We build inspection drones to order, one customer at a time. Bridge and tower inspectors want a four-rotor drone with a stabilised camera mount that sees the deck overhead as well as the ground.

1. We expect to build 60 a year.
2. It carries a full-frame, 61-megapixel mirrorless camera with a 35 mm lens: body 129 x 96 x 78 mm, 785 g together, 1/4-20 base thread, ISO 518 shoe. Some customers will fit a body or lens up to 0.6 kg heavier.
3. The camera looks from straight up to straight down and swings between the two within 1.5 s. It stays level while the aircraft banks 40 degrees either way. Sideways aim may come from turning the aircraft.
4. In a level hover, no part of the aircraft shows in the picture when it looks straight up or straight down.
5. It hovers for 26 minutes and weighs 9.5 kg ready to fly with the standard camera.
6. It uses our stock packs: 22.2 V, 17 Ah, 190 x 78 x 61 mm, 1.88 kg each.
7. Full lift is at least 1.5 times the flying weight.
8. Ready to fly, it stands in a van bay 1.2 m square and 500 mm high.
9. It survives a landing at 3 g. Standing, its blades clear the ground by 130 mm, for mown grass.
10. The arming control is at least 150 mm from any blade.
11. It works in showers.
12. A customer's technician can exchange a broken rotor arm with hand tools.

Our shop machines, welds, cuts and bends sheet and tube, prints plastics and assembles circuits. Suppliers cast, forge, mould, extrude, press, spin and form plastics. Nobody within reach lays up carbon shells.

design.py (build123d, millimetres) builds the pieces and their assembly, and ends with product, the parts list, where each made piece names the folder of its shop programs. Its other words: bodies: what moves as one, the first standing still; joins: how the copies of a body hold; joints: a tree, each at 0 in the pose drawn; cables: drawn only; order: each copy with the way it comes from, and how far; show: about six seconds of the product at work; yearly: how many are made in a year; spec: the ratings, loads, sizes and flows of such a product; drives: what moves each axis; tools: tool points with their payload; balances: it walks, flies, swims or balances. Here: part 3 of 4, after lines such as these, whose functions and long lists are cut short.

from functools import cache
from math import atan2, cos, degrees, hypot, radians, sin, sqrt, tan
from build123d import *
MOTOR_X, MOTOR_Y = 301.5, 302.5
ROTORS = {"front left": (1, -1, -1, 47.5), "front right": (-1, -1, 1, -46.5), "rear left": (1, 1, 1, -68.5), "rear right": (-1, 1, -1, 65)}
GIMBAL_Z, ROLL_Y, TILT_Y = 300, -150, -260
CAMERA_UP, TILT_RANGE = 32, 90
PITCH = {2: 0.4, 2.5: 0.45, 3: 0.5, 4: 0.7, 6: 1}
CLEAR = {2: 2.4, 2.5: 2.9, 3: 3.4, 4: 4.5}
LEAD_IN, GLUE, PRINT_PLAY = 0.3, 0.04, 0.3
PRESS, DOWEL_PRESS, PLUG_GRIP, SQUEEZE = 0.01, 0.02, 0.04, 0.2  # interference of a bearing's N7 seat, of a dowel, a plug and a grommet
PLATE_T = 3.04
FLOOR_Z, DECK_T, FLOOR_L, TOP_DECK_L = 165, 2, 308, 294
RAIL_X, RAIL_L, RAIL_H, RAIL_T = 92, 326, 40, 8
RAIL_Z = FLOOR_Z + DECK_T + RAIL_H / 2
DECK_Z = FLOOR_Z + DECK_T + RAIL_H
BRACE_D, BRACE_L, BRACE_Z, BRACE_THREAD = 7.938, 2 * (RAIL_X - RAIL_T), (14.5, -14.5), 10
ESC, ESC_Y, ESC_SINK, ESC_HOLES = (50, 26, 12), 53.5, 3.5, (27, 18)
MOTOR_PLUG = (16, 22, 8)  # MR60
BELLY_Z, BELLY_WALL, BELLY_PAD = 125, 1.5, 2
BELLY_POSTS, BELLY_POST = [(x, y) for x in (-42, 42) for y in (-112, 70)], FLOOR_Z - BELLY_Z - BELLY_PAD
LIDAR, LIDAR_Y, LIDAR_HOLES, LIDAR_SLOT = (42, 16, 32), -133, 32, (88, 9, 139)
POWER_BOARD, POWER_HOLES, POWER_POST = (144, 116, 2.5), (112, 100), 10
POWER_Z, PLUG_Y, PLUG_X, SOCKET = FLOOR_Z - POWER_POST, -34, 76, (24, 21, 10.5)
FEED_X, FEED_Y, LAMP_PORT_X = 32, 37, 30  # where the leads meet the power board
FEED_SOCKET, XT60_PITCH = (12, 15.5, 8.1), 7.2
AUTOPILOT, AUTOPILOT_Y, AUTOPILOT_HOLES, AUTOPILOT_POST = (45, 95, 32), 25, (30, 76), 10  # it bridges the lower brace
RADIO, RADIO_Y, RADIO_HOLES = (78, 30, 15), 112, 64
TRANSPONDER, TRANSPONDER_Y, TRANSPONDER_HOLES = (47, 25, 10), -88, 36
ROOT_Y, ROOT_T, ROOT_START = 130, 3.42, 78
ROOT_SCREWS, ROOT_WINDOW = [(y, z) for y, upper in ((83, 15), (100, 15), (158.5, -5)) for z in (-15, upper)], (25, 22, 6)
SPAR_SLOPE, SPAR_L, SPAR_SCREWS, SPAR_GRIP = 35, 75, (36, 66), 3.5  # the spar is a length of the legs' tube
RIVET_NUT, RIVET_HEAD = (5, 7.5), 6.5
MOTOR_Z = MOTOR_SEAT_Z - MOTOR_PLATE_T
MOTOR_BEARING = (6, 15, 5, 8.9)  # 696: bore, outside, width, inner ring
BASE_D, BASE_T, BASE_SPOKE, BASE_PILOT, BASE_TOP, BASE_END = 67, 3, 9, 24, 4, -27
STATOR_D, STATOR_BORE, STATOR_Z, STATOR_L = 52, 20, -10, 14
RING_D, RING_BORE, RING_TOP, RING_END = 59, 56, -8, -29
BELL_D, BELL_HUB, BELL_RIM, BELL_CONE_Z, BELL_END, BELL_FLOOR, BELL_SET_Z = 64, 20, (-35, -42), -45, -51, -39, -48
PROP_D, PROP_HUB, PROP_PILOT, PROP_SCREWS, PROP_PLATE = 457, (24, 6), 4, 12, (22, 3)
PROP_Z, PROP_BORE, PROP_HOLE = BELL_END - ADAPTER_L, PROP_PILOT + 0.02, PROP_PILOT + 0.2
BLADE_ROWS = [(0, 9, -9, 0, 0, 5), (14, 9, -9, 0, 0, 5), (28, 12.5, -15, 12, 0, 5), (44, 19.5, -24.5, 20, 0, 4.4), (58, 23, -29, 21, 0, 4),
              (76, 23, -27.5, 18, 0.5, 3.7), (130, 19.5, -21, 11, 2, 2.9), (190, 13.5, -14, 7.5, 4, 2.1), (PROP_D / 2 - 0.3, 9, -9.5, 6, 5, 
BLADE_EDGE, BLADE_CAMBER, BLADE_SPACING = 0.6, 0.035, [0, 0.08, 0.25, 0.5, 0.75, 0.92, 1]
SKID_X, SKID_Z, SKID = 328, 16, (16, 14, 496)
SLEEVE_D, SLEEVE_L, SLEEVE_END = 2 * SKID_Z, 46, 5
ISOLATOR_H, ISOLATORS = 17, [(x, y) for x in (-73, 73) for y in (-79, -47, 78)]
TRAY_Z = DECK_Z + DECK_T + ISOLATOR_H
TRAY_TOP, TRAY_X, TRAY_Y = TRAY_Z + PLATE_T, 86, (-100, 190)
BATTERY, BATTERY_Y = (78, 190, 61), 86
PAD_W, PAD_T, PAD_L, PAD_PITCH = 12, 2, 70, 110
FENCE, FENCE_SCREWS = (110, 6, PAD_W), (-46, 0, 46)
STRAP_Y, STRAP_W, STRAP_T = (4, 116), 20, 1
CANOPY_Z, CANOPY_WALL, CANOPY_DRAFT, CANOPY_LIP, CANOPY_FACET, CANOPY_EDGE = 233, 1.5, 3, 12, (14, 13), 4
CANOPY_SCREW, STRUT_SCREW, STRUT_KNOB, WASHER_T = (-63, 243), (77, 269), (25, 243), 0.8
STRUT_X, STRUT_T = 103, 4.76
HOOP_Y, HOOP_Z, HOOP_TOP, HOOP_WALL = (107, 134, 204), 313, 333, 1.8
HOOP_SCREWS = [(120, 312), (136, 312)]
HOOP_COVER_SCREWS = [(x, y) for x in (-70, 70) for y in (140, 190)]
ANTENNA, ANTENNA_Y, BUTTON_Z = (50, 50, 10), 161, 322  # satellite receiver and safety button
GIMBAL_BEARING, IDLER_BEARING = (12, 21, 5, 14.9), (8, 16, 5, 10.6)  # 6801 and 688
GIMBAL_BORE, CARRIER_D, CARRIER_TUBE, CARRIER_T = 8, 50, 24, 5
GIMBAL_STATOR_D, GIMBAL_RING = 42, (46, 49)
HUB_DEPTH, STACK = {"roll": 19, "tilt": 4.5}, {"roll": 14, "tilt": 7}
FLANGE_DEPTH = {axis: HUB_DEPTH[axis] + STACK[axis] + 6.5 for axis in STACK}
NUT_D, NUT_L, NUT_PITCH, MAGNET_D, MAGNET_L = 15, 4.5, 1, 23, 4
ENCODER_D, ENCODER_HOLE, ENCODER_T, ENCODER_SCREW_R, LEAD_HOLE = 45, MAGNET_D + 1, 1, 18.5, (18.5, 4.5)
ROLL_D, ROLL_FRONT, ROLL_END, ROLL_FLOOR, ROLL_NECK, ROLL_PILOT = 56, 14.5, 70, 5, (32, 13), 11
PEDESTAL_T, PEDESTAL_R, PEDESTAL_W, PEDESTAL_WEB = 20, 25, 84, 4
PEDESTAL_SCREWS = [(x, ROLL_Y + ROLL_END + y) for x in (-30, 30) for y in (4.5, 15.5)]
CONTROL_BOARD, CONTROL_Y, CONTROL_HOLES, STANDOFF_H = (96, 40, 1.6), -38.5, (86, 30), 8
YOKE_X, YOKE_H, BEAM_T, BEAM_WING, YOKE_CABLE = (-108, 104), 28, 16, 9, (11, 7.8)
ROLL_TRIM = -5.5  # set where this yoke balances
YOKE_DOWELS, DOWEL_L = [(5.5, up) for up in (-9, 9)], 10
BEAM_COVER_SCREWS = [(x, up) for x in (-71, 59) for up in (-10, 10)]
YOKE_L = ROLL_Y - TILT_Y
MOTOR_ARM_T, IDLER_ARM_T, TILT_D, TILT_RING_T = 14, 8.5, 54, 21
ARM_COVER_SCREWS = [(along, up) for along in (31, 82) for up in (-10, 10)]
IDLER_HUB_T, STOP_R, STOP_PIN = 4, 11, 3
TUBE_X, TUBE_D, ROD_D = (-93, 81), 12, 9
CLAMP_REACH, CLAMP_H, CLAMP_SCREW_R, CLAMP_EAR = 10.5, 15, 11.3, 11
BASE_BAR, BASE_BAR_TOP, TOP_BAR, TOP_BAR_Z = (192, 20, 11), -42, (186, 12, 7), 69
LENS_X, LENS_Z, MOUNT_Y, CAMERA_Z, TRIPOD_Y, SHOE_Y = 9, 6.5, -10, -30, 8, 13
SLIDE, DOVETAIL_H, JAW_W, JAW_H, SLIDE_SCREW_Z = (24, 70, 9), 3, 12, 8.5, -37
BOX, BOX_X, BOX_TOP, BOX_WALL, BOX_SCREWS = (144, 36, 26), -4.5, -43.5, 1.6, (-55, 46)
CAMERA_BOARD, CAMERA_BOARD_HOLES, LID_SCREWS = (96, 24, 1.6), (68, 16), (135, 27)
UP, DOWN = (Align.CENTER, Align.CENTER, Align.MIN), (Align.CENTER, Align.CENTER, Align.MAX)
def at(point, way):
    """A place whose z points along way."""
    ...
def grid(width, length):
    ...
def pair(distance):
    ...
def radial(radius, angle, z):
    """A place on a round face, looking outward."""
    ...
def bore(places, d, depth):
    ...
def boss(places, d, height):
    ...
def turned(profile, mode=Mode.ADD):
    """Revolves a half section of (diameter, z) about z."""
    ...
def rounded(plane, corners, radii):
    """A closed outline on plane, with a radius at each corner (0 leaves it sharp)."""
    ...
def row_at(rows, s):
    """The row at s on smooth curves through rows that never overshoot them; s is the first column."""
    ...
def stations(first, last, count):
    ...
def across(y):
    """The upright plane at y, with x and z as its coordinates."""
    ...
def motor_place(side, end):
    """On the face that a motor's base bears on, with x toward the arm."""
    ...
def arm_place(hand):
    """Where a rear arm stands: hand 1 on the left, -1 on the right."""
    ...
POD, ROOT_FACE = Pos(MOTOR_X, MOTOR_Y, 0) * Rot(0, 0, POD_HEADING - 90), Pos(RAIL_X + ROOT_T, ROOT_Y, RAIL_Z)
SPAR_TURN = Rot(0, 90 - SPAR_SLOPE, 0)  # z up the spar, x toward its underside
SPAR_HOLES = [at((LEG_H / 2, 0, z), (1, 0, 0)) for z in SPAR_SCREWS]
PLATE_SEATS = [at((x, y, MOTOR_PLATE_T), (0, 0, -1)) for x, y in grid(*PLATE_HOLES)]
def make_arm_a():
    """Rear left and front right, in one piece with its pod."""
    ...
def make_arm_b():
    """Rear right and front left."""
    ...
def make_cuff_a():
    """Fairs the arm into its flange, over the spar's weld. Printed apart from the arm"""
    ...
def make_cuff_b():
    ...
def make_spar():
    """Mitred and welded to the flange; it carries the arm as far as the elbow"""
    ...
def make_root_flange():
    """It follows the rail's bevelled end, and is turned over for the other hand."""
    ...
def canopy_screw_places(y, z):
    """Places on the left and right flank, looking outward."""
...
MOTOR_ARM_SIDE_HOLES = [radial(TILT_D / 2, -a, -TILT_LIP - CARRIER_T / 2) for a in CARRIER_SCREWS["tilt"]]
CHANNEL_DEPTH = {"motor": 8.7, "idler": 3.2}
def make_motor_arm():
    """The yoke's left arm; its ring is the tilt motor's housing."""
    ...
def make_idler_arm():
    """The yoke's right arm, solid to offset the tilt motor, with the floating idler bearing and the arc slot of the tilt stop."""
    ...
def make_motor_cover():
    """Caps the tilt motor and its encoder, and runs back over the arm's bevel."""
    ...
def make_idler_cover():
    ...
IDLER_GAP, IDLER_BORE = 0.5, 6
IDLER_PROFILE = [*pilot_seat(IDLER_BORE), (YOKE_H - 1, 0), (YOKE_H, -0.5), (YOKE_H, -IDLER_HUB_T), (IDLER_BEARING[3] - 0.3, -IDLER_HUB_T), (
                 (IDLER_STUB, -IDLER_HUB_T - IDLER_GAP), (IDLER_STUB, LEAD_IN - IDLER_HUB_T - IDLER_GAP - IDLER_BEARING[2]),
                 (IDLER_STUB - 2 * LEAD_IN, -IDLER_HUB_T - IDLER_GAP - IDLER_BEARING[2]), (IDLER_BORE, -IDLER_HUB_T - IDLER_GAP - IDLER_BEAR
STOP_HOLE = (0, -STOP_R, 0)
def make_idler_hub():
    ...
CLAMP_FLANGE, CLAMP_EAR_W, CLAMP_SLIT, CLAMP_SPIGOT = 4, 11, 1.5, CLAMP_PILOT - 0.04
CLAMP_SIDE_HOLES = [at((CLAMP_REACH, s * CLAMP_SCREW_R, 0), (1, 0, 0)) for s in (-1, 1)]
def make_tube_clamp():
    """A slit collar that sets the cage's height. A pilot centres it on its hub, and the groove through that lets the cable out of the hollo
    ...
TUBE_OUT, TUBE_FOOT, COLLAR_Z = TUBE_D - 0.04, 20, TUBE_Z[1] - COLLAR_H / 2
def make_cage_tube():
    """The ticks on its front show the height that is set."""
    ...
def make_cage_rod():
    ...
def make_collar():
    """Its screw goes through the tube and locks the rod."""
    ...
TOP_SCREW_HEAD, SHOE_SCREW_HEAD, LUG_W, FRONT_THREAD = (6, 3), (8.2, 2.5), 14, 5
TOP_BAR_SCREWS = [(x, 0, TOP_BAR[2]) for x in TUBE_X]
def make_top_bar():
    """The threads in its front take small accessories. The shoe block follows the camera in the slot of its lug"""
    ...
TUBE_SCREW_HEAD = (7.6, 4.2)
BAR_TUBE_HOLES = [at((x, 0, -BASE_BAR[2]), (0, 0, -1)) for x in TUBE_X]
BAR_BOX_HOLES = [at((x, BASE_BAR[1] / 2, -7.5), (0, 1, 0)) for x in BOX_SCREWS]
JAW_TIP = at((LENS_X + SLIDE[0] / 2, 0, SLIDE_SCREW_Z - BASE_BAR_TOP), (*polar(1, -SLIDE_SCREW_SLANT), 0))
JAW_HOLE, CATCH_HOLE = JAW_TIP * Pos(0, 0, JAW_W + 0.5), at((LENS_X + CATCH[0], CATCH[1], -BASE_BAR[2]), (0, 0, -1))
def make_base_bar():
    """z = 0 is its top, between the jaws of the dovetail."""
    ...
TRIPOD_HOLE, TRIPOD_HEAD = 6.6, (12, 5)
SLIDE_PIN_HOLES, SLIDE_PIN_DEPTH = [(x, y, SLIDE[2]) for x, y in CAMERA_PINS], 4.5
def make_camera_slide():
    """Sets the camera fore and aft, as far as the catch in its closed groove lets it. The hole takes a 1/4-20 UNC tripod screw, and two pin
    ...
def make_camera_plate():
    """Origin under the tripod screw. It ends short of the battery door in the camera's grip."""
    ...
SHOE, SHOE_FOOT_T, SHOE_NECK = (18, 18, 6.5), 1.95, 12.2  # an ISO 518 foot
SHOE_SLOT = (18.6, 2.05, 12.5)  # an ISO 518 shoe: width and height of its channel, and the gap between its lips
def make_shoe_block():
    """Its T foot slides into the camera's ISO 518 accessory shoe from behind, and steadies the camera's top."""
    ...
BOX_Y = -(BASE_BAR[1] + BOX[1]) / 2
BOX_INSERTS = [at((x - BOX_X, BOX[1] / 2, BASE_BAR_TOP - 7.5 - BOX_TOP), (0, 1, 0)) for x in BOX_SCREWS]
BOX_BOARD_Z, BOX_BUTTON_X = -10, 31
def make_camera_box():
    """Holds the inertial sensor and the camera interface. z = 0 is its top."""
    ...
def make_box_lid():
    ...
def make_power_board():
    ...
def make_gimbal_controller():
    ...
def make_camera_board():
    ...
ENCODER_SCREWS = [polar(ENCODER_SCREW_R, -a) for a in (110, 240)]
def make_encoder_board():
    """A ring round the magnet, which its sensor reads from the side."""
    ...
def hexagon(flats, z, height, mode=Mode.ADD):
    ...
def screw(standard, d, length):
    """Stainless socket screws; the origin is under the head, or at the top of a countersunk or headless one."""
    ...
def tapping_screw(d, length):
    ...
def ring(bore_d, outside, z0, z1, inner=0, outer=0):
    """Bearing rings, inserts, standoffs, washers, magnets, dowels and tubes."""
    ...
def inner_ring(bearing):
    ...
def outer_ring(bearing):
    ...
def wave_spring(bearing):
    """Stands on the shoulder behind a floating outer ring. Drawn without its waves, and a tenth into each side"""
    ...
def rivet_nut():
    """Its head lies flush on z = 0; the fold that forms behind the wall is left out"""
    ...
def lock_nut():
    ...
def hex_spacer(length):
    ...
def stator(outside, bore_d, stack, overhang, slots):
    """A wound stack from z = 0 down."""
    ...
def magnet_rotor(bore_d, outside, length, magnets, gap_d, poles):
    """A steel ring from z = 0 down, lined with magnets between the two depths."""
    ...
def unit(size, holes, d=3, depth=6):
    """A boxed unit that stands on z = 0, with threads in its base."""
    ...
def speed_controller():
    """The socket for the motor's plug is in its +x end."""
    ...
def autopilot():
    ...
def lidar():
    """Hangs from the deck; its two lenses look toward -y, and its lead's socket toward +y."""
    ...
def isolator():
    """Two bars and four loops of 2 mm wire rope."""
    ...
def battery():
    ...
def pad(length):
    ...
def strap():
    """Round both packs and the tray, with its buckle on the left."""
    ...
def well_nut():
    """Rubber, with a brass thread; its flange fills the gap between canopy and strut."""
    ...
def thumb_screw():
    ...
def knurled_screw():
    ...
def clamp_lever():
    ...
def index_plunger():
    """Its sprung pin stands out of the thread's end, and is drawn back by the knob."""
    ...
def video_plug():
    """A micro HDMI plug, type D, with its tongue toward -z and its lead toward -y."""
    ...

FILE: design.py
@cache
def tripod_screw():
    with BuildPart() as part:
        turned([(0, -12), (5, -12), (6.35, -11.3), (6.35, 0), (11, 0), (11, 3.5), (0, 3.5)])
        hexagon(4, 1, 3, Mode.SUBTRACT)
    return part.part


@cache
def power_socket(length, width, height, depth):
    """Its mouth looks toward +x."""
    with BuildPart() as part:
        Box(length, width, height, align=(Align.MAX, Align.CENTER, Align.MIN))
        with Locations((0, 0, height / 2)):
            Box(2 * depth, width - 3, height - 3, mode=Mode.SUBTRACT)
    return part.part


@cache
def plug(length, width, height):
    """Its tongue points to -x."""
    with BuildPart() as part:
        Box(length, width, height, align=(Align.MIN, Align.CENTER, Align.MIN))
        fillet(part.edges().filter_by(Axis.X), 2)
        with Locations((0, 0, height / 2)):
            Box(length, width - 3 + PLUG_GRIP, height - 3 + PLUG_GRIP)
    return part.part


@cache
def lamp():
    with BuildPart() as part:
        turned([(0, 0), (5.8, 0), (5.8, 1), (5, 1), (5, 6.1), (3.6, 7.9), (0, 8.6)])
        Box(3, 0.5, 4, align=DOWN)
    return part.part


@cache
def push_button():
    with BuildPart() as part:
        turned([(0, -14), (9.5, -14), (9.5, -2.5), (7, -2.5), (7, 3), (4, 3), (4, 8), (0, 8)])
    return part.part


@cache
def antenna_socket():
    with BuildPart() as part:
        turned([(0, -9), (9.5, -9), (9.5, -2.5), (7, -2.5), (7, 3), (5, 3), (5, -3), (0, -3)])
    return part.part


@cache
def antenna_plug():
    with BuildPart() as part:
        turned([(0, -2.5), (5 + PLUG_GRIP, -2.5), (5 + PLUG_GRIP, 3), (8, 3), (8, 10), (5, 13), (0, 13)])
    return part.part


@cache
def panel_nut():
    with BuildPart() as part:
        hexagon(10, 0, 1.8)
        bore([(0, 0, 1.8)], 7, 1.8)
    return part.part


def blade_lines(x, hand):
    """The back and the face of the propeller at x, as points from -y to +y."""
    _, lead, trail, pitch, height, thick = row_at(BLADE_ROWS, abs(x))
    forward = hand if x >= 0 else -hand
    shaped = min(max(abs(x) - BLADE_ROWS[1][0], 0) / 30, 1)
    back, face = [], []
    for t in BLADE_SPACING:
        along = t if forward > 0 else 1 - t
        y = trail + (lead - trail) * along
        mean = height + (y - (lead + trail) / 2) * tan(radians(pitch)) + shaped * BLADE_CAMBER * (lead - trail) * 4 * t * (1 - t)
        half = (BLADE_EDGE + (thick - BLADE_EDGE) * 4 * t * (1 - t) * (1 + shaped * (along - 0.5))) / 2
        back.append(Vector(x, y * forward, mean + half))
        face.append(Vector(x, y * forward, mean - half))
    return back, face


@cache
def propeller(hand):
    """18 x 6.1 inch, with the usual hub: a 4 mm pilot between two M3 screws."""
    sections = []
    for x in stations(-BLADE_ROWS[-1][0], BLADE_ROWS[-1][0], 49):
        back, face = blade_lines(x, hand)
        sections.append(Wire([Edge.make_spline(back, parameters=BLADE_SPACING), Edge.make_line(back[-1], face[-1]),
                              Edge.make_spline(face[::-1], parameters=BLADE_SPACING), Edge.make_line(face[0], back[0])]))
    d, t = PROP_HUB
    with BuildPart() as prop:
        add(Solid.make_loft(sections))
        turned([(0, -t / 2), (d, -t / 2), (d, t / 2), (0, t / 2)])
        bore([(0, 0, t / 2)], PROP_BORE, t)
        bore([(x, y, t / 2) for x, y in pair(PROP_SCREWS)], CLEAR[3], t)
    return prop.part


CAMERA_BODY = (-69.5, 59.5, 38, 74.5)  # right end, left end, depth and height of the body without its finder
CAMERA_TOP = TOP_BAR_Z - 2.5
MOUNT, BAYONET = across(MOUNT_Y).location * Pos(LENS_X, LENS_Z), [(0, -4), (49, -4), (49, -2), (46.1, -2), (46.1, 0)]  # Sony E mount
HDMI, HDMI_PLACE = (5.8, 2.2, 5), Plane(origin=(CAMERA_BODY[1], 19, 0), x_dir=(0, 1, 0), z_dir=(1, 0, 0)).location


@cache
def camera():
    """Sony Alpha 7R IV, 129 x 96 x 78, on the cage's axes."""
    right, left, depth, height = CAMERA_BODY
    back, shoulder = MOUNT_Y + 2 + depth, CAMERA_Z + height
    with BuildPart() as body:
        with BuildSketch(Plane.XY.offset(CAMERA_Z)):
            add(Face(rounded(Plane.XY, [(left, MOUNT_Y + 2), (left, back), (right, back), (right, MOUNT_Y - 24), (right + 33, MOUNT_Y - 24), (right + 36, MOUNT_Y + 2)], [7, 5, 7, 15, 13, 5])))
        extrude(amount=height)
        fillet(body.faces().sort_by(Axis.Z)[-1].edges(), 3)
        # the grip slopes to the shutter button
        with BuildSketch(Plane.YZ.offset(right - 1)):
            Polygon((MOUNT_Y - 25, shoulder - 13), (MOUNT_Y - 2, shoulder + 0.5), (MOUNT_Y - 25, shoulder + 0.5), align=None)
        extrude(amount=37, mode=Mode.SUBTRACT)
        # finder, eyecup, screen and lens mount
        with BuildSketch(Plane.XY.offset(shoulder - 6)):
            with Locations((LENS_X, MOUNT_Y + 20)):
                RectangleRounded(52, 43, 3)
        with BuildSketch(Plane.XY.offset(CAMERA_TOP)):
            with Locations((LENS_X, MOUNT_Y + 22)):
                RectangleRounded(33, 38, 3)
        loft()
        with Locations((LENS_X, back + 5, shoulder + 6)):
            Box(36, 17, 24)
        with Locations((10, back + 1, CAMERA_Z + 31)):
            Box(84, 4, 54)
        boss([MOUNT], 63, 4)
        add(MOUNT * lens(), mode=Mode.SUBTRACT)
        # dials, shutter button and strap lugs
        for x, y, d, top in ((-29, 12, 19, 9), (-58, 19, 16, 5.5), (-43, 23, 13, 4)):
            boss([(x, y, shoulder + top)], d, top + 1)
        boss([at((right + 17, MOUNT_Y - 13.5, shoulder - 3), (0, -0.5, 0.87))], 11, 5)
        boss([(right + 17, MOUNT_Y - 17, shoulder - 15)], 17, 4)
        boss([at((x, 2, shoulder - 6), (s, 0, 0)) for x, s in ((right - 4, -1), (left + 4, 1))], 5, 6)
        # accessory shoe, video socket and tripod thread
        with Locations((LENS_X, SHOE_Y - SHOE[1] / 2 - 0.1, TOP_BAR_Z - SHOE[2])):
            for width, high in (SHOE_SLOT[:2], (SHOE_SLOT[2], SHOE[2])):
                Box(width, depth, high, align=(Align.CENTER, Align.MIN, Align.MIN), mode=Mode.SUBTRACT)
        with Locations(HDMI_PLACE):
            Box(*HDMI, align=DOWN, mode=Mode.SUBTRACT)
        bore([at((LENS_X, TRIPOD_Y, CAMERA_Z), (0, 0, -1))], 6.35, 6.5)
    return body.part


@cache
def lens():
    """35 mm f/2.8 with its hood."""
    with BuildPart() as part:
        turned(BAYONET + [(60, 0), (61.5, 1), (61.5, 13), (60.5, 13.5), (60.5, 15), (61.5, 15.5), (61.5, 33), (60, 36.5), (58, 37), (56, 45), (50, 48), (42, 48), (40, 44),
                          (29, 42), (27, 39), (22, 39), (22, 37), (24, 37), (24, 36), (0, 36)])
        with BuildSketch(Plane.XY.offset(46)):
            Circle(22)
            with BuildSketch(mode=Mode.SUBTRACT):
                Circle(16)
                Rectangle(34, 23, mode=Mode.INTERSECT)
        extrude(amount=1)
    return part.part


@cache
def lens_glass():
    with BuildPart() as part:
        turned([(0, 36), (24, 36), (24, 37), (22, 37), (16, 38.3), (8, 39.1), (0, 39.3)])
    return part.part


@cache
def box_button():
    with BuildPart() as part:
        turned([(0, -4), (6, -4), (6, 0), (4, 0), (4, 3), (2.5, 3), (2.5, 5.5), (0, 5.5)])
    return part.part


# ================================================================ where everything stands
def frame(origin, x_dir, z_dir):
    return Plane(origin=origin, x_dir=x_dir, z_dir=z_dir).location


def on(frames, places):
    """Each place in each frame; a place may be a point."""
    return [f * (p if isinstance(p, Location) else Pos(*p)) for f in frames for p in places]


def from_above(spots, z):
    return [Pos(x, y, z) for x, y in spots]


def from_below(spots, z):
    return [Pos(x, y, z) * OVER for x, y in spots]


HERE, OVER = Location(), Rot(180, 0, 0)
SIDES = [HERE, Rot(0, 0, 180)]  # left, right
RAILS = on(SIDES, [frame((RAIL_X, 0, RAIL_Z), (0, 1, 0), (1, 0, 0))])
ROOTS = [RAILS[side < 0] * Pos(0, 0, ROOT_T / 2) * Rot(0, 90 - 90 * side * end, 0) * Pos(ROOT_Y, 0, -ROOT_T / 2) for side, end, _, _ in ROTORS.values()]
ARM_SCREWS = [RAILS[side < 0] * Pos(side * end * y, z, ROOT_T) for side, end, _, _ in ROTORS.values() for y, z in ROOT_SCREWS]
SPARS = [SIDES[side < 0] * Pos(RAIL_X + ROOT_T, side * end * ROOT_Y, RAIL_Z) * SPAR_TURN for side, end, _, _ in ROTORS.values()]
MOTORS = [motor_place(side, end) for side, end, _, _ in ROTORS.values()]
BELLS = [Pos(side * MOTOR_X, end * MOTOR_Y, MOTOR_Z) * Rot(0, 0, angle) for side, end, _, angle in ROTORS.values()]
HANDS = [hand for _, _, hand, _ in ROTORS.values()]
PROP_FOOT = Pos(0, 0, PROP_Z - PROP_HUB[1] - PLATE_T) * OVER
CONTROLLERS = on(RAILS, [Pos(s * ESC_Y, 0, ESC_SINK - RAIL_T) * Rot(0, 0, 90 - 90 * s) * OVER for s in (-1, 1)])
LEGS, TEES = on(SIDES, [LEG_HEAD]), on(SIDES, [TEE_PLACE])
STRUTS = [frame((x, 0, 0), (0, 1, 0), (1, 0, 0)) for x in (STRUT_X, -STRUT_X)]
ROLL = frame((0, ROLL_Y, GIMBAL_Z), (1, 0, 0), (0, -1, 0))
TRIM = Pos(ROLL_TRIM, 0, 0)
BEAM, TILT = TRIM * ROLL, TRIM * frame((TILT_FACE, TILT_Y, GIMBAL_Z), (0, 1, 0), (-1, 0, 0))
YOKE_ARMS = [TRIM * frame((x, TILT_Y, GIMBAL_Z), (0, 1, 0), (s, 0, 0)) for x, s in ((YOKE_X[1] + MOTOR_ARM_T, 1), (YOKE_X[0] - IDLER_ARM_T, -1))]
CAGE = TRIM * Pos(0, TILT_Y, GIMBAL_Z) * Rot(-CAMERA_UP, 0, 0)
TILT_HUB = CAGE * frame((TILT_FACE, 0, 0), (0, 1, 0), (-1, 0, 0))
IDLER_HUB = CAGE * frame((TUBE_X[0] - CLAMP_REACH, 0, 0), (0, 1, 0), (1, 0, 0))
FIXED, TURNING = {"roll": ROLL, "tilt": TILT}, {"roll": ROLL, "tilt": TILT_HUB}
TUBES = on([CAGE], [(x, 0, 0) for x in TUBE_X])
CLAMPS = [TUBES[0] * Rot(0, 180, 0), TUBES[1]]
BAR, BOX_PLACE = CAGE * Pos(0, 0, BASE_BAR_TOP), CAGE * Pos(BOX_X, BOX_Y, BOX_TOP)
ENCODERS = [FIXED[axis] * Pos(0, 0, -FLANGE_DEPTH[axis] - CARRIER_T) * OVER for axis in FIXED]
NUTS = [TURNING[axis] * Pos(0, 0, -FLANGE_DEPTH[axis] - CARRIER_T) for axis in FIXED]
GIMBAL_BEARINGS = [FIXED[axis] * Pos(0, 0, z) for axis in FIXED for z in (-HUB_DEPTH[axis] - BEARING_GAP - GIMBAL_BEARING[2], -FLANGE_DEPTH[axis] - CARRIER_T)]
MOTOR_BEARINGS = on(MOTORS, [(0, 0, BASE_TOP - SEAT_L), (0, 0, BASE_END)])
PLUGS = [Pos(s * PLUG_X, PLUG_Y, POWER_Z - POWER_BOARD[2]) * turn for s, turn in ((1, OVER), (-1, Rot(0, 180, 0)))]
FEEDS = [frame((x + FEED_SOCKET[2] / 2, y, POWER_Z + FEED_SOCKET[0]), (0, 0, 1), (-1, 0, 0)) for x, y in grid(2 * FEED_X, 2 * FEED_Y)]
FENCES = [Pos(0, y, TRAY_TOP) * side for y, side in zip(FENCE_Y, SIDES)]
CANOPY_POSTS = [Pos(s * CANOPY_POST_X, CANOPY_SCREW[0], TRAY_TOP) * side for s, side in zip((1, -1), SIDES)]
STRUT_POSTS = [Pos(s * STRUT_POST_X, STRUT_KNOB[0], TRAY_TOP) * side for s, side in zip((1, -1), SIDES)]
CONTROL_Z = TRAY_Z + STANDOFF_H


def flanks(x, spots):
    """Places at x on the left and at -x on the right, looking outward."""
    return [at((s * x, y, z), (s, 0, 0)) for s in (1, -1) for y, z in spots]


def across_from(place):
    """The far end of a bolt's hole that runs through y = 0."""
    return place * Pos(0, 0, -2 * place.position.Y) * OVER


SOCKETS, DECK_TOP = on(SIDES, [(RAIL_X, 0, RAIL_Z)]), FLOOR_Z + DECK_T
AT = {
    "Floor deck": [Pos(0, 0, FLOOR_Z)], "Top deck": [Pos(0, 0, DECK_Z)], "Side rail": RAILS, "Bulkhead": on(SIDES, [(0, 0, RAIL_Z)]), "Belly": [HERE],
    "Leg brace": [frame((0, 0, RAIL_Z + z), (0, 0, 1), (1, 0, 0)) for z in BRACE_Z], "Brace screw": on(RAILS, RAIL_BRACE_HOLES),
    "Deck screw": from_below(DECK_HOLES, FLOOR_Z) + from_above(DECK_HOLES, DECK_Z + DECK_T),
    "Bulkhead screw": from_below(BULKHEAD_HOLES, FLOOR_Z) + from_above(BULKHEAD_HOLES, DECK_Z + DECK_T),
    "Speed controller": CONTROLLERS, "Speed controller screw": on(RAILS, RAIL_ESC_HOLES), "Motor plug": on(CONTROLLERS, [(ESC[0] / 2, 0, ESC[2] - MOTOR_PLUG[2])]),
    "Autopilot": [Pos(0, AUTOPILOT_Y, DECK_TOP + AUTOPILOT_POST)], "Autopilot post": from_above(AUTOPILOT_POSTS, DECK_TOP), "Autopilot screw": from_below(AUTOPILOT_POSTS, FLOOR_Z),

    "Radio link": [Pos(0, RADIO_Y, DECK_TOP)], "Transponder": [Pos(0, TRANSPONDER_Y, DECK_TOP)],
    "Lidar": [Pos(0, LIDAR_Y, FLOOR_Z) * Rot(0, 180, 0)],
    "Avionics screw": from_below(AVIONICS_HOLES, FLOOR_Z) + from_above(LIDAR_SCREWS, DECK_TOP),
    "Board post": from_above(grid(*POWER_HOLES), FLOOR_Z), "Belly post": from_above(BELLY_POSTS, FLOOR_Z),
    "Post screw": from_above(grid(*POWER_HOLES) + BELLY_POSTS, DECK_TOP),
    "Power board": [Pos(0, 0, POWER_Z) * Rot(0, 180, 0)], "Power board screw": from_below(grid(*POWER_HOLES), POWER_Z - POWER_BOARD[2]),
    "Battery socket": PLUGS, "Battery plug": PLUGS, "Feed socket": FEEDS, "Feed plug": FEEDS, "Belly screw": from_below(BELLY_POSTS, BELLY_Z),
    "Lamp": on(LAMP_PLACES, [(0, 0, -1)]), "Safety button": [BUTTON_PLACE], "Antenna socket": [PORT_PLACE], "Antenna plug": [PORT_PLACE], "Panel nut": [BUTTON_PLACE, PORT_PLACE],

    "Arm A": on(SIDES[::-1], [arm_place(1)]), "Arm B": on(SIDES[::-1], [arm_place(-1)]), "Root flange": ROOTS, "Arm screw": ARM_SCREWS,
    "Cuff A": on(SIDES[::-1], [ROOT_FACE]), "Cuff B": on(SIDES, [(RAIL_X + ROOT_T, -ROOT_Y, RAIL_Z)]), "Spar": SPARS,
    "Spar nut": on(SPARS, SPAR_HOLES), "Spar screw": on(SPARS, [p * Pos(0, 0, SPAR_GRIP) for p in SPAR_HOLES]),
    "Plate insert": on(MOTORS, PLATE_SEATS), "Plate screw": on(MOTORS, from_below(PLATE_SCREWS, 0)), "Motor spring": on(MOTORS, [(0, 0, FLOAT_Z)]),
    "Motor plate": MOTORS, "Motor base": MOTORS, "Motor screw": on(MOTORS, from_below(MOTOR_HOLES, -BASE_T)), "Motor stator": on(MOTORS, [(0, 0, STATOR_Z)]),
    "Motor bearing outer": MOTOR_BEARINGS, "Motor bearing inner": MOTOR_BEARINGS, "Bearing spacer": BELLS, "Motor shaft": BELLS,
    "Motor rotor": on(BELLS, [(0, 0, RING_TOP)]), "Bell": BELLS, "Bell set screw": on(BELLS, [radial(SHAFT_D / 2 + 6, 90, BELL_SET_Z)]), "Propeller adapter": BELLS,
    "Propeller CCW": on([b for b, hand in zip(BELLS, HANDS) if hand > 0], [(0, 0, PROP_Z - PROP_HUB[1] / 2)]),
    "Propeller CW": on([b for b, hand in zip(BELLS, HANDS) if hand < 0], [(0, 0, PROP_Z - PROP_HUB[1] / 2)]),
    "Propeller plate": on(BELLS, [PROP_FOOT]), "Propeller screw": on(BELLS, [PROP_FOOT * Pos(s * PROP_SCREWS / 2, 0, 0) for s in (-1, 1)]), "Shaft nut": on(BELLS, [PROP_FOOT]),

    "Leg socket": SOCKETS, "Socket screw": on(SOCKETS, SOCKET_HOLES), "Leg": LEGS,
    "Leg bolt": on(SOCKETS, SOCKET_BOLT_HOLES), "Leg nut": on(SOCKETS, [across_from(p) for p in SOCKET_BOLT_HOLES]),
    "Skid tee": TEES, "Tee bolt": on(TEES, [TEE_BOLT_HOLE]), "Tee nut": on(TEES, [across_from(TEE_BOLT_HOLE)]),
    "Tee screw": on(TEES, TEE_CLAMP_HOLES), "Skid": on(SIDES, [at((SKID_X, 0, SKID_Z), (0, 1, 0))]),
    "Skid sleeve": on(SIDES, [at((SKID_X, e * (SKID[2] / 2 + SLEEVE_END), SKID_Z), (0, e, 0)) for e in (-1, 1)]),

    "Isolator": from_above(ISOLATORS, DECK_Z + DECK_T), "Isolator screw": from_below(ISOLATORS, DECK_Z), "Tray": [Pos(0, 0, TRAY_Z)], "Tray screw": from_above(ISOLATORS, TRAY_TOP),
    "Canopy post": CANOPY_POSTS, "Strut post": STRUT_POSTS, "Foot screw": from_below(POST_HOLES, TRAY_Z),
    "Canopy insert": on(canopy_screw_places(*CANOPY_SCREW), [(0, 0, -CANOPY_WALL - 0.02)]), "Strut insert": flanks(STRUT_X, [STRUT_KNOB]),
    "Battery pad": [Pos(s * (BATTERY[0] - PAD_W / 2), BATTERY_Y + e * PAD_PITCH / 2, TRAY_TOP) for s in (1, 0, -1) for e in (-1, 1)],
    "Battery fence": FENCES, "Fence screw": from_below(FENCE_HOLES, TRAY_Z), "Fence pad": on(FENCES, [frame((0, FENCE[1] / 2, FENCE[2] / 2), (0, 0, 1), (0, 1, 0))]),
    "Battery": [Pos(s * BATTERY[0] / 2, BATTERY_Y, TRAY_TOP + PAD_T) for s in (1, -1)], "Battery strap": [Pos(0, y, TRAY_Z) for y in STRAP_Y],
    "Canopy": [HERE], "Canopy washer": canopy_screw_places(*CANOPY_SCREW), "Canopy screw": on(canopy_screw_places(*CANOPY_SCREW), [(0, 0, WASHER_T)]),
    "Well nut": flanks(STRUT_X, [STRUT_SCREW]), "Strut screw": flanks(STRUT_X + STRUT_T, [STRUT_SCREW]),
    "Left strut": STRUTS[:1], "Right strut": STRUTS[1:], "Latch plate": [STRUTS[0] * Pos(*STRUT_KNOB, STRUT_T), STRUTS[1] * Pos(*STRUT_KNOB, -STRUT_T - PLATE_T)],
    "Thumb screw": flanks(STRUT_X + STRUT_T + PLATE_T, [STRUT_KNOB]), "Hoop insert": flanks(STRUT_X, HOOP_SCREWS),
    "Hoop": [HERE], "Hoop screw": flanks(STRUT_X + STRUT_T, HOOP_SCREWS), "Hoop cover": [HERE], "Hoop cover screw": from_below(HOOP_COVER_SCREWS, HOOP_Z),
    "Satellite antenna": [Pos(0, ANTENNA_Y, HOOP_Z + HOOP_WALL)],

    "Standoff": from_above(CONTROL_POSTS, TRAY_Z), "Gimbal controller": [Pos(0, CONTROL_Y, CONTROL_Z)], "Controller screw": from_above(CONTROL_POSTS, CONTROL_Z + CONTROL_BOARD[2]),
    "Pedestal": [ROLL * Pos(0, 0, -ROLL_END)], "Pedestal screw": from_below(PEDESTAL_SCREWS, TRAY_Z),
    "Roll housing": [ROLL], "Housing screw": on([ROLL], from_below(HOUSING_HOLES, -ROLL_END - PEDESTAL_WEB)),
    "Roll carrier": [ROLL], "Tilt carrier": [TILT], "Carrier screw": on([ROLL], HOUSING_SIDE_HOLES) + on(YOKE_ARMS[:1], MOTOR_ARM_SIDE_HOLES),
    "Roll stator": [ROLL * Pos(0, 0, -HUB_DEPTH["roll"] - 4)], "Tilt stator": [TILT * Pos(0, 0, -HUB_DEPTH["tilt"] - 4)],
    "Roll rotor": [ROLL * Pos(0, 0, -HUB_DEPTH["roll"])], "Tilt rotor": [TILT_HUB * Pos(0, 0, -HUB_DEPTH["tilt"])], "Roll hub": [ROLL], "Tilt hub": [TILT_HUB],
    "Roll spacer": [ROLL], "Tilt spacer": [TILT_HUB], "Lead grommet": [FIXED[axis] * carrier_holes(axis)[2] for axis in FIXED],
    "Gimbal bearing outer": GIMBAL_BEARINGS, "Gimbal bearing inner": GIMBAL_BEARINGS, "Gimbal spring": on(GIMBAL_BEARINGS[1::2], [(0, 0, GIMBAL_BEARING[2])]),
    "Magnet nut": NUTS, "Encoder magnet": on(NUTS, [(0, 0, -NUT_L)]),
    "Encoder board": ENCODERS, "Encoder screw": on(ENCODERS, from_above(ENCODER_SCREWS, ENCODER_T)), "Roll stop pin": [ROLL * ROLL_PIN_HOLE * Pos(0, 0, -ROLL_PIN_DEPTH)],
    "Yoke beam": [BEAM], "Beam screw": on([ROLL], [(x, y, BEAM_WEB) for x, y, _ in ROLL_HUB_HOLES]), "Beam cover": [BEAM * Pos(0, 0, BEAM_T)],
    "Yoke dowel": on([BEAM], [p * Pos(0, 0, -DOWEL_DEPTH) for p in BEAM_DOWEL_HOLES]),
    "Motor arm": YOKE_ARMS[:1], "Idler arm": YOKE_ARMS[1:], "Motor cover": YOKE_ARMS[:1], "Idler cover": YOKE_ARMS[1:],
    "Yoke screw": [arm * Pos(x, y, ARM_GRIP - t) for arm, t in zip(YOKE_ARMS, (MOTOR_ARM_T, IDLER_ARM_T)) for x, y, _ in ARM_SCREW_HOLES],
    "Yoke grommet": [arm * Pos(YOKE_L - YOKE_CABLE[0], 0, -depth) for arm, depth in zip(YOKE_ARMS, CHANNEL_DEPTH.values())],
    "Cover screw": on([BEAM], from_above(BEAM_COVER_SCREWS, BEAM_T + COVER_T)) + on(YOKE_ARMS, from_above(ARM_COVER_SCREWS, COVER_T)),
    "Idler bearing outer": [YOKE_ARMS[1] * Pos(0, 0, -IDLER_ARM_T)], "Idler bearing inner": [YOKE_ARMS[1] * Pos(0, 0, -IDLER_ARM_T)], "Idler hub": [IDLER_HUB],
    "Idler grommet": [IDLER_HUB], "Tilt stop pin": [IDLER_HUB * Pos(*STOP_HOLE[:2], -6.5)],

    "Tube clamp": CLAMPS, "Clamp screw": on(CLAMPS, [p * Pos(0, 0, -CLAMP_FLANGE) * OVER for p in CLAMP_SIDE_HOLES]),
    "Clamp lever": [tube * frame((s * CLAMP_EAR, -CLAMP_EAR_W / 2, 0), (0, 0, -1), (0, -1, 0)) for tube, s in zip(TUBES, (1, -1))],
    "Cage tube": TUBES, "Base bar": [BAR], "Tube screw": on([BAR], [p * Pos(0, 0, -TUBE_SCREW_HEAD[1]) for p in BAR_TUBE_HOLES]),
    "Collar": on(TUBES, [(0, 0, COLLAR_Z)]), "Collar screw": on(TUBES, [radial((ROD_D - 0.05) / 2 + 8, 90, COLLAR_Z)]),
    "Cage rod": on(TUBES, [(0, 0, TOP_BAR_Z)]), "Top bar": [CAGE * Pos(0, 0, TOP_BAR_Z)], "Top bar screw": on([CAGE], [(x, y, TOP_BAR_Z + z - TOP_SCREW_HEAD[1]) for x, y, z in TOP_BAR_SCREWS]),
    "Shoe block": [CAGE * Pos(LENS_X, SHOE_Y, TOP_BAR_Z)], "Camera slide": [BAR * Pos(LENS_X, 0, 0)], "Camera plate": [BAR * Pos(LENS_X, TRIPOD_Y, SLIDE[2])],
    "Tripod screw": [BAR * Pos(LENS_X, TRIPOD_Y, TRIPOD_HEAD[1]) * OVER], "Slide screw": [BAR * JAW_TIP * Pos(0, 0, 14.2)],
    "Shoe screw": [CAGE * Pos(LENS_X, SHOE_Y, TOP_BAR_Z + TOP_BAR[2] - SHOE_SCREW_HEAD[1])], "Safety catch": [BAR * CATCH_HOLE], "Video plug": [CAGE * HDMI_PLACE],
    "Camera pin": on([BAR * Pos(LENS_X, 0, -SLIDE_PIN_DEPTH)], SLIDE_PIN_HOLES),
    "Camera": [CAGE], "Lens": [CAGE * MOUNT], "Lens glass": [CAGE * MOUNT],
    "Camera box": [BOX_PLACE], "Box insert": on([BOX_PLACE], BOX_INSERTS), "Box screw": on([BAR], BAR_BOX_HOLES), "Box lid": [BOX_PLACE * Pos(0, 0, -BOX[2])],
    "Camera board": [BOX_PLACE * Pos(0, 0, BOX_BOARD_Z) * OVER],
    "Small tapping screw": on([BOX_PLACE], from_below(grid(*CAMERA_BOARD_HOLES), BOX_BOARD_Z - CAMERA_BOARD[2]) + from_below(grid(*LID_SCREWS), -BOX[2])),
    "Box button": [BOX_PLACE * Pos(BOX_BUTTON_X, -10, BOX_WALL - BOX[2]) * OVER],
}

if __name__ == "__main__":
    assembly = Compound(children=[
        *[place * make_floor_deck() for place in AT["Floor deck"]],  # Floor deck
        *[place * make_top_deck() for place in AT["Top deck"]],  # Top deck
        *[place * make_side_rail() for place in AT["Side rail"]],  # Side rail
        *[place * make_bulkhead() for place in AT["Bulkhead"]],  # Bulkhead
        *[place * make_belly() for place in AT["Belly"]],  # Belly
        *[place * make_leg_brace() for place in AT["Leg brace"]],  # Leg brace
        *[place * screw("ISO10642", 4, 16) for place in AT["Brace screw"]],  # Brace screw
        *[place * screw("ISO7380", 3, 8) for place in AT["Deck screw"]],  # Deck screw
        *[place * tapping_screw(2.9, 9.5) for place in AT["Bulkhead screw"]],  # Bulkhead screw
        *[place * speed_controller() for place in AT["Speed controller"]],  # Speed controller
        *[place * screw("ISO7380", 2.5, 10) for place in AT["Speed controller screw"]],  # Speed controller screw
        *[place * plug(*MOTOR_PLUG) for place in AT["Motor plug"]],  # Motor plug
        *[place * autopilot() for place in AT["Autopilot"]],  # Autopilot
        *[place * ring(3.2, 6, 0, AUTOPILOT_POST) for place in AT["Autopilot post"]],  # Autopilot post
        *[place * screw("ISO7380", 3, 16) for place in AT["Autopilot screw"]],  # Autopilot screw
        *[place * unit(RADIO, pair(RADIO_HOLES)) for place in AT["Radio link"]],  # Radio link
        *[place * unit(TRANSPONDER, pair(TRANSPONDER_HOLES)) for place in AT["Transponder"]],  # Transponder
        *[place * lidar() for place in AT["Lidar"]],  # Lidar
        *[place * screw("ISO7380", 3, 6) for place in AT["Avionics screw"]],  # Avionics screw
        *[place * hex_spacer(POWER_POST) for place in AT["Board post"]],  # Board post
        *[place * hex_spacer(BELLY_POST) for place in AT["Belly post"]],  # Belly post
        *[place * screw("ISO7380", 3, 6) for place in AT["Post screw"]],  # Post screw
        *[place * make_power_board() for place in AT["Power board"]],  # Power board
        *[place * screw("ISO7380", 3, 6) for place in AT["Power board screw"]],  # Power board screw
        *[place * power_socket(*SOCKET, 10) for place in AT["Battery socket"]],  # Battery socket
        *[place * plug(20, *SOCKET[1:]) for place in AT["Battery plug"]],  # Battery plug
        *[place * power_socket(*FEED_SOCKET, 6) for place in AT["Feed socket"]],  # Feed socket
        *[place * plug(*FEED_SOCKET) for place in AT["Feed plug"]],  # Feed plug
        *[place * screw("ISO7380", 3, 8) for place in AT["Belly screw"]],  # Belly screw
        *[place * lamp() for place in AT["Lamp"]],  # Lamp
        *[place * push_button() for place in AT["Safety button"]],  # Safety button
        *[place * antenna_socket() for place in AT["Antenna socket"]],  # Antenna socket
        *[place * antenna_plug() for place in AT["Antenna plug"]],  # Antenna plug
        *[place * panel_nut() for place in AT["Panel nut"]],  # Panel nut
        *[place * make_arm_a() for place in AT["Arm A"]],  # Arm A
        *[place * make_arm_b() for place in AT["Arm B"]],  # Arm B
        *[place * make_cuff_a() for place in AT["Cuff A"]],  # Cuff A
        *[place * make_cuff_b() for place in AT["Cuff B"]],  # Cuff B
        *[place * make_spar() for place in AT["Spar"]],  # Spar
        *[place * rivet_nut() for place in AT["Spar nut"]],  # Spar nut
        *[place * screw("ISO7380", 3, 10) for place in AT["Spar screw"]],  # Spar screw
        *[place * make_root_flange() for place in AT["Root flange"]],  # Root flange
        *[place * screw("ISO7380", 3, 10) for place in AT["Arm screw"]],  # Arm screw
        *[place * make_motor_plate() for place in AT["Motor plate"]],  # Motor plate
        *[place * ring(3, 4, -4, 0) for place in AT["Plate insert"]],  # Plate insert
        *[place * screw("ISO7380", 3, 10) for place in AT["Plate screw"]],  # Plate screw
        *[place * make_motor_base() for place in AT["Motor base"]],  # Motor base
        *[place * screw("ISO4762", 3, 8) for place in AT["Motor screw"]],  # Motor screw
        *[place * stator(STATOR_D, STATOR_BORE, STATOR_L, 3, 24) for place in AT["Motor stator"]],  # Motor stator
        *[place * outer_ring(MOTOR_BEARING) for place in AT["Motor bearing outer"]],  # Motor bearing outer
        *[place * inner_ring(MOTOR_BEARING) for place in AT["Motor bearing inner"]],  # Motor bearing inner
        *[place * wave_spring(MOTOR_BEARING) for place in AT["Motor spring"]],  # Motor spring
        *[place * make_bearing_spacer() for place in AT["Bearing spacer"]],  # Bearing spacer
        *[place * make_motor_shaft() for place in AT["Motor shaft"]],  # Motor shaft
        *[place * magnet_rotor(RING_BORE, RING_D, RING_TOP - RING_END, (1.5, 16.5), STATOR_D + 0.8, 22) for place in AT["Motor rotor"]],  # Motor rotor
        *[place * make_bell() for place in AT["Bell"]],  # Bell
        *[place * screw("ISO4026", 3, 6) for place in AT["Bell set screw"]],  # Bell set screw
        *[place * make_propeller_adapter() for place in AT["Propeller adapter"]],  # Propeller adapter
        *[place * propeller(1) for place in AT["Propeller CCW"]],  # Propeller CCW
        *[place * propeller(-1) for place in AT["Propeller CW"]],  # Propeller CW
        *[place * make_propeller_plate() for place in AT["Propeller plate"]],  # Propeller plate
        *[place * screw("ISO10642", 3, 25) for place in AT["Propeller screw"]],  # Propeller screw
        *[place * lock_nut() for place in AT["Shaft nut"]],  # Shaft nut
        *[place * make_leg_socket() for place in AT["Leg socket"]],  # Leg socket
        *[place * screw("ISO7380", 4, 12) for place in AT["Socket screw"]],  # Socket screw
        *[place * make_leg() for place in AT["Leg"]],  # Leg
        *[place * screw("ISO4762", 4, 40) for place in AT["Leg bolt"]],  # Leg bolt
        *[place * lock_nut() for place in AT["Leg nut"]],  # Leg nut
        *[place * make_skid_tee() for place in AT["Skid tee"]],  # Skid tee
        *[place * screw("ISO4762", 4, 40) for place in AT["Tee bolt"]],  # Tee bolt
        *[place * lock_nut() for place in AT["Tee nut"]],  # Tee nut
        *[place * screw("ISO4762", 3, 12) for place in AT["Tee screw"]],  # Tee screw
        *[place * ring(SKID[1], SKID[0], -SKID[2] / 2, SKID[2] / 2) for place in AT["Skid"]],  # Skid
        *[place * make_skid_sleeve() for place in AT["Skid sleeve"]],  # Skid sleeve
        *[place * isolator() for place in AT["Isolator"]],  # Isolator
        *[place * screw("ISO7380", 3, 6) for place in AT["Isolator screw"]],  # Isolator screw
        *[place * make_tray() for place in AT["Tray"]],  # Tray
        *[place * screw("ISO10642", 3, 8) for place in AT["Tray screw"]],  # Tray screw
        *[place * make_canopy_post() for place in AT["Canopy post"]],  # Canopy post
        *[place * make_strut_post() for place in AT["Strut post"]],  # Strut post
        *[place * tapping_screw(2.9, 9.5) for place in AT["Foot screw"]],  # Foot screw
        *[place * ring(3, 4, -4, 0) for place in AT["Canopy insert"]],  # Canopy insert
        *[place * ring(4, 5, -6, 0) for place in AT["Strut insert"]],  # Strut insert
        *[place * pad(PAD_L) for place in AT["Battery pad"]],  # Battery pad
        *[place * make_battery_fence() for place in AT["Battery fence"]],  # Battery fence
        *[place * tapping_screw(2.9, 9.5) for place in AT["Fence screw"]],  # Fence screw
        *[place * pad(FENCE[0]) for place in AT["Fence pad"]],  # Fence pad
        *[place * battery() for place in AT["Battery"]],  # Battery
        *[place * strap() for place in AT["Battery strap"]],  # Battery strap
        *[place * make_canopy() for place in AT["Canopy"]],  # Canopy
        *[place * knurled_screw() for place in AT["Canopy screw"]],  # Canopy screw
        *[place * ring(2.7, 7, -0.2, WASHER_T) for place in AT["Canopy washer"]],  # Canopy washer
        *[place * well_nut() for place in AT["Well nut"]],  # Well nut
        *[place * screw("ISO7380", 3, 16) for place in AT["Strut screw"]],  # Strut screw
        *[place * make_left_strut() for place in AT["Left strut"]],  # Left strut
        *[place * make_right_strut() for place in AT["Right strut"]],  # Right strut
        *[place * ring(3, 4, -4, 0) for place in AT["Hoop insert"]],  # Hoop insert
        *[place * make_latch_plate() for place in AT["Latch plate"]],  # Latch plate
        *[place * thumb_screw() for place in AT["Thumb screw"]],  # Thumb screw
        *[place * make_hoop() for place in AT["Hoop"]],  # Hoop
        *[place * screw("ISO10642", 3, 10) for place in AT["Hoop screw"]],  # Hoop screw
        *[place * make_hoop_cover() for place in AT["Hoop cover"]],  # Hoop cover
        *[place * tapping_screw(2.9, 9.5) for place in AT["Hoop cover screw"]],  # Hoop cover screw
        *[place * unit(ANTENNA, ()) for place in AT["Satellite antenna"]],  # Satellite antenna
        *[place * ring(3, STANDOFF_D, 0, STANDOFF_H) for place in AT["Standoff"]],  # Standoff
        *[place * make_gimbal_controller() for place in AT["Gimbal controller"]],  # Gimbal controller
        *[place * screw("ISO7380", 3, 6) for place in AT["Controller screw"]],  # Controller screw
        *[place * make_pedestal() for place in AT["Pedestal"]],  # Pedestal
        *[place * screw("ISO7380", 4, 10) for place in AT["Pedestal screw"]],  # Pedestal screw
        *[place * make_roll_housing() for place in AT["Roll housing"]],  # Roll housing
        *[place * screw("ISO7380", 4, 10) for place in AT["Housing screw"]],  # Housing screw
        *[place * make_roll_carrier() for place in AT["Roll carrier"]],  # Roll carrier
        *[place * make_tilt_carrier() for place in AT["Tilt carrier"]],  # Tilt carrier
        *[place * screw("ISO7380", 2.5, 6) for place in AT["Carrier screw"]],  # Carrier screw
        *[place * stator(GIMBAL_STATOR_D, CARRIER_TUBE, STACK["roll"], 1.4, 24) for place in AT["Roll stator"]],  # Roll stator
        *[place * stator(GIMBAL_STATOR_D, CARRIER_TUBE, STACK["tilt"], 1.4, 24) for place in AT["Tilt stator"]],  # Tilt stator
        *[place * magnet_rotor(*GIMBAL_RING, STACK["roll"] + 5, (4, STACK["roll"] + 4), GIMBAL_STATOR_D + 0.6, 22) for place in AT["Roll rotor"]],  # Roll rotor
        *[place * magnet_rotor(*GIMBAL_RING, STACK["tilt"] + 5, (4, STACK["tilt"] + 4), GIMBAL_STATOR_D + 0.6, 22) for place in AT["Tilt rotor"]],  # Tilt rotor
        *[place * make_roll_hub() for place in AT["Roll hub"]],  # Roll hub
        *[place * make_tilt_hub() for place in AT["Tilt hub"]],  # Tilt hub
        *[place * outer_ring(GIMBAL_BEARING) for place in AT["Gimbal bearing outer"]],  # Gimbal bearing outer
        *[place * inner_ring(GIMBAL_BEARING) for place in AT["Gimbal bearing inner"]],  # Gimbal bearing inner
        *[place * wave_spring(GIMBAL_BEARING) for place in AT["Gimbal spring"]],  # Gimbal spring
        *[place * make_roll_spacer() for place in AT["Roll spacer"]],  # Roll spacer
        *[place * make_tilt_spacer() for place in AT["Tilt spacer"]],  # Tilt spacer
        *[place * ring(LEAD_HOLE[1] - 1, LEAD_HOLE[1] + SQUEEZE, -CARRIER_T, 0) for place in AT["Lead grommet"]],  # Lead grommet
        *[place * make_magnet_nut() for place in AT["Magnet nut"]],  # Magnet nut
        *[place * ring(NUT_D + GLUE, MAGNET_D, 0, MAGNET_L) for place in AT["Encoder magnet"]],  # Encoder magnet
        *[place * make_encoder_board() for place in AT["Encoder board"]],  # Encoder board
        *[place * screw("ISO4762", 2, 5) for place in AT["Encoder screw"]],  # Encoder screw
        *[place * ring(0, STOP_PIN, 0, DOWEL_L, outer=0.25) for place in AT["Roll stop pin"]],  # Roll stop pin
        *[place * make_yoke_beam() for place in AT["Yoke beam"]],  # Yoke beam
        *[place * screw("ISO4762", 3, 8) for place in AT["Beam screw"]],  # Beam screw
        *[place * ring(0, STOP_PIN, 0, DOWEL_L, outer=0.25) for place in AT["Yoke dowel"]],  # Yoke dowel
        *[place * make_beam_cover() for place in AT["Beam cover"]],  # Beam cover
        *[place * make_motor_arm() for place in AT["Motor arm"]],  # Motor arm
        *[place * make_idler_arm() for place in AT["Idler arm"]],  # Idler arm
        *[place * make_motor_cover() for place in AT["Motor cover"]],  # Motor cover
        *[place * make_idler_cover() for place in AT["Idler cover"]],  # Idler cover
        *[place * screw("ISO4762", 3, 12) for place in AT["Yoke screw"]],  # Yoke screw
        *[place * screw("ISO4762", 2, 6) for place in AT["Cover screw"]],  # Cover screw
        *[place * ring(YOKE_CABLE[1] - 1, YOKE_CABLE[1] + SQUEEZE, -BEAM_END - ARM_GRIP, 0) for place in AT["Yoke grommet"]],  # Yoke grommet
        *[place * outer_ring(IDLER_BEARING) for place in AT["Idler bearing outer"]],  # Idler bearing outer
        *[place * inner_ring(IDLER_BEARING) for place in AT["Idler bearing inner"]],  # Idler bearing inner
        *[place * make_idler_hub() for place in AT["Idler hub"]],  # Idler hub

        *[place * ring(IDLER_BORE - 1, IDLER_BORE + SQUEEZE, IDLER_PROFILE[-1][1], IDLER_PROFILE[0][1]) for place in AT["Idler grommet"]],  # Idler grommet
        *[place * ring(0, STOP_PIN, 0, 6, outer=0.25) for place in AT["Tilt stop pin"]],  # Tilt stop pin
        *[place * make_tube_clamp() for place in AT["Tube clamp"]],  # Tube clamp
        *[place * screw("ISO4762", 2.5, 8) for place in AT["Clamp screw"]],  # Clamp screw
        *[place * clamp_lever() for place in AT["Clamp lever"]],  # Clamp lever
        *[place * make_cage_tube() for place in AT["Cage tube"]],  # Cage tube
        *[place * make_base_bar() for place in AT["Base bar"]],  # Base bar
        *[place * screw("ISO4762", 4, 12) for place in AT["Tube screw"]],  # Tube screw
        *[place * make_collar() for place in AT["Collar"]],  # Collar
        *[place * screw("ISO4762", 3, 8) for place in AT["Collar screw"]],  # Collar screw
        *[place * make_cage_rod() for place in AT["Cage rod"]],  # Cage rod
        *[place * make_top_bar() for place in AT["Top bar"]],  # Top bar
        *[place * screw("ISO4762", 3, 10) for place in AT["Top bar screw"]],  # Top bar screw
        *[place * make_shoe_block() for place in AT["Shoe block"]],  # Shoe block
        *[place * screw("ISO7380", 4, 10) for place in AT["Shoe screw"]],  # Shoe screw
        *[place * make_camera_slide() for place in AT["Camera slide"]],  # Camera slide
        *[place * make_camera_plate() for place in AT["Camera plate"]],  # Camera plate
        *[place * tripod_screw() for place in AT["Tripod screw"]],  # Tripod screw
        *[place * screw("ISO4762", 3, 14) for place in AT["Slide screw"]],  # Slide screw
        *[place * index_plunger() for place in AT["Safety catch"]],  # Safety catch
        *[place * ring(0, STOP_PIN, 0, DOWEL_L, outer=0.25) for place in AT["Camera pin"]],  # Camera pin
        *[place * video_plug() for place in AT["Video plug"]],  # Video plug
        *[place * camera() for place in AT["Camera"]],  # Camera
        *[place * lens() for place in AT["Lens"]],  # Lens
        *[place * lens_glass() for place in AT["Lens glass"]],  # Lens glass
        *[place * make_camera_box() for place in AT["Camera box"]],  # Camera box
        *[place * ring(3, 4, -4, 0) for place in AT["Box insert"]],  # Box insert
        *[place * screw("ISO4762", 3, 25) for place in AT["Box screw"]],  # Box screw
        *[place * make_box_lid() for place in AT["Box lid"]],  # Box lid
        *[place * make_camera_board() for place in AT["Camera board"]],  # Camera board
        *[place * tapping_screw(2.2, 6.5) for place in AT["Small tapping screw"]],  # Small tapping screw
        *[place * box_button() for place in AT["Box button"]],  # Box button
    ])


# ================================================================ the product
ALUMINIUM, NYLON, LAMINATE = "aluminium 6061-T6", "PA12", "phenolic laminate"
CARBON, MATT, BLACK, ORANGE = "#1d1d1f plastic", "#232325 plastic", "#202022 anodised", "#d9822b anodised"
ROTOR_MOTOR = "frameless outrunner motor 5214, 380 rpm/V, 22.2 V 800 W, 48 A peak"
ROLL_MOTOR, TILT_MOTOR = "frameless gimbal motor 4214, 12 V 1.8 A", "frameless gimbal motor 4207, 12 V 1.5 A"
CAMERA = "mirrorless camera, full frame, 61 megapixels, with 35 mm f/2.8 lens"
PROPELLER, DOWEL = "carbon fibre propeller 18 x 6.1 inch, balanced", "hardened dowel pin ISO 8734 3 x 10"


def made(folder, material, finish, **more):
    return {"folder": folder, "material": material, "finish": finish, **more}


def standard(name):
    return {"bought": name, "finish": "stainless steel"}


def bought(name, grams, finish="#19191b plastic", **more):
    return {"bought": name, "grams": grams, "finish": finish, **more}


def thread(d, z0, z1, spot=(0, 0), male=False, pitch=None):
    return {"male": male, "d": d, "pitch": pitch or PITCH[d], "from": [*spot, z0], "to": [*spot, z1]}


def hub_thread(axis):
    return [thread(JOURNAL, HUB_END[axis], HUB_END[axis] + HUB_THREAD, male=True, pitch=NUT_PITCH)]


def base_threads(spots, d=3, depth=6):
    return [thread(d, 0, depth, spot) for spot in spots]


PIECES = {
    "Floor deck": made("floor_deck", LAMINATE, CARBON),
    "Top deck": made("top_deck", LAMINATE, CARBON),
    "Side rail": made("side_rail", ALUMINIUM, BLACK),
    "Bulkhead": made("bulkhead", NYLON, MATT),
    "Belly": made("belly", NYLON, MATT),
    "Leg brace": made("leg_brace", ALUMINIUM, "aluminium"),
    "Brace screw": standard("ISO10642 M4x16"),
    "Deck screw": standard("ISO7380 M3x8"),
    "Bulkhead screw": standard("TAPPING 2.9x9.5"),
    "Speed controller": bought("speed controller 60 A 6S, sensorless, with heat spreader", 42, threads=base_threads(grid(*ESC_HOLES), 2.5, 7)),
    "Speed controller screw": standard("ISO7380 M2.5x10"),
    "Motor plug": bought("MR60 three-pole motor plug 60 A", 4, "yellow plastic"),
    "Autopilot": bought("autopilot, cube with three inertial units on its carrier board, 5 V 2.5 W", 75, "#e8731a plastic", threads=base_threads(grid(*AUTOPILOT_HOLES))),
    "Autopilot post": bought("round spacer 6 x 3.2 x 10, aluminium", 0.5, "aluminium"),
    "Autopilot screw": standard("ISO7380 M3x16"),
    "Radio link": bought("radio and video link air unit 2.4 GHz with HDMI input and antennas, 12 V 4 W", 68, threads=base_threads(pair(RADIO_HOLES))),
    "Transponder": bought("ADS-B transponder 5 V 1 W", 20, threads=base_threads(pair(TRANSPONDER_HOLES))),
    "Lidar": bought("lidar range sensor 40 m, 5 V 0.7 W", 25, threads=base_threads(pair(LIDAR_HOLES))),
    "Avionics screw": standard("ISO7380 M3x6"),
    "Board post": bought("hex spacer M3 x 10, aluminium", 0.5, "aluminium", threads=[thread(3, 0, -POWER_POST)]),
    "Belly post": bought("hex spacer M3 x 38, aluminium", 2, "aluminium", threads=[thread(3, 0, -BELLY_POST)]),
    "Post screw": standard("ISO7380 M3x6"),
    "Power board": made("power_board", "FR4", "green plastic"),
    "Power board screw": standard("ISO7380 M3x6"),
    "Battery socket": bought("XT90PW battery connector 90 A", 8, "yellow plastic"),
    "Battery plug": bought("XT90-S anti-spark battery plug 90 A", 8, "yellow plastic"),
    "Feed socket": bought("XT60 board connector 60 A, upright", 4, "yellow plastic"),
    "Feed plug": bought("XT60 cable plug 60 A", 3, "yellow plastic"),
    "Belly screw": standard("ISO7380 M3x8"),
    "Lamp": {"bought": "LED 5", "finish": "red plastic"},
    "Safety button": bought("momentary panel push button, M7 bush, 24 V 1 A", 3, threads=[thread(7, -2.5, 3, male=True, pitch=0.75)]),
    "Antenna socket": bought("six-pole push-pull panel socket, M7 bush", 3, threads=[thread(7, -2.5, 3, male=True, pitch=0.75)]),
    "Antenna plug": bought("six-pole push-pull cable plug", 2),
    "Panel nut": bought("panel nut M7 x 0.75", 0.6, "blackened steel", threads=[thread(7, 0, 1.8, pitch=0.75)]),
    "Arm A": made("arm_a", NYLON, CARBON),
    "Arm B": made("arm_b", NYLON, CARBON),
    "Cuff A": made("cuff_a", NYLON, CARBON),
    "Cuff B": made("cuff_b", NYLON, CARBON),
    "Spar": made("spar", "aluminium 6063-T6", BLACK),
    "Spar nut": bought("blind rivet nut M3, countersunk, stainless", 0.7, "stainless steel", material="stainless steel 304", threads=[thread(3, -2, -RIVET_NUT[1])]),
    "Spar screw": standard("ISO7380 M3x10"),
    "Root flange": made("root_flange", ALUMINIUM, BLACK),
    "Arm screw": standard("ISO7380 M3x10"),
    "Motor plate": made("motor_plate", ALUMINIUM, "aluminium"),
    "Plate insert": {"bought": "INSERT M3x4"},
    "Plate screw": standard("ISO7380 M3x10"),
    "Motor base": made("motor_base", ALUMINIUM, BLACK),
    "Motor screw": standard("ISO4762 M3x8"),
    "Motor stator": bought(ROTOR_MOTOR, 105, "copper"),
    "Motor bearing outer": standard("BEARING 696"),
    "Motor bearing inner": standard("BEARING 696"),
    "Motor spring": bought("wave spring washer for a 15 mm bearing, 1.5 high, 25 N at 0.6", 0.1, "steel", material="spring steel", flexible=True),
    "Bearing spacer": made("bearing_spacer", ALUMINIUM, "aluminium"),
    "Motor shaft": made("motor_shaft", "stainless steel 303", "stainless steel"),
    "Motor rotor": bought(ROTOR_MOTOR, 60, "blackened steel"),
    "Bell": made("bell", ALUMINIUM, ORANGE),
    "Bell set screw": standard("ISO4026 M3x6"),
    "Propeller adapter": made("propeller_adapter", ALUMINIUM, BLACK),
    "Propeller CCW": bought(f"{PROPELLER}, anticlockwise", 32, CARBON, material="carbon fibre"),
    "Propeller CW": bought(f"{PROPELLER}, clockwise", 32, CARBON, material="carbon fibre"),
    "Propeller plate": made("propeller_plate", ALUMINIUM, BLACK),
    "Propeller screw": standard("ISO10642 M3x25"),
    "Shaft nut": standard("ISO10511 M4"),
    "Leg socket": made("leg_socket", ALUMINIUM, BLACK),
    "Socket screw": standard("ISO7380 M4x12"),
    "Leg": made("leg", "aluminium 6063-T6", BLACK),
    "Leg bolt": standard("ISO4762 M4x40"),
    "Leg nut": standard("ISO10511 M4"),
    "Skid tee": made("skid_tee", ALUMINIUM, BLACK),
    "Tee bolt": standard("ISO4762 M4x40"),
    "Tee nut": standard("ISO10511 M4"),
    "Tee screw": standard("ISO4762 M3x12"),
    "Skid": bought("carbon fibre tube 16 x 14, cut to 496", 36, CARBON, material="carbon fibre"),
    "Skid sleeve": made("skid_sleeve", "foam", "black rubber"),
    "Isolator": bought("wire rope isolator 22 x 17, four loops of 2 mm rope, 50 N", 10, "brass", threads=[thread(3, 0, 5), thread(3, ISOLATOR_H, ISOLATOR_H - 5)]),
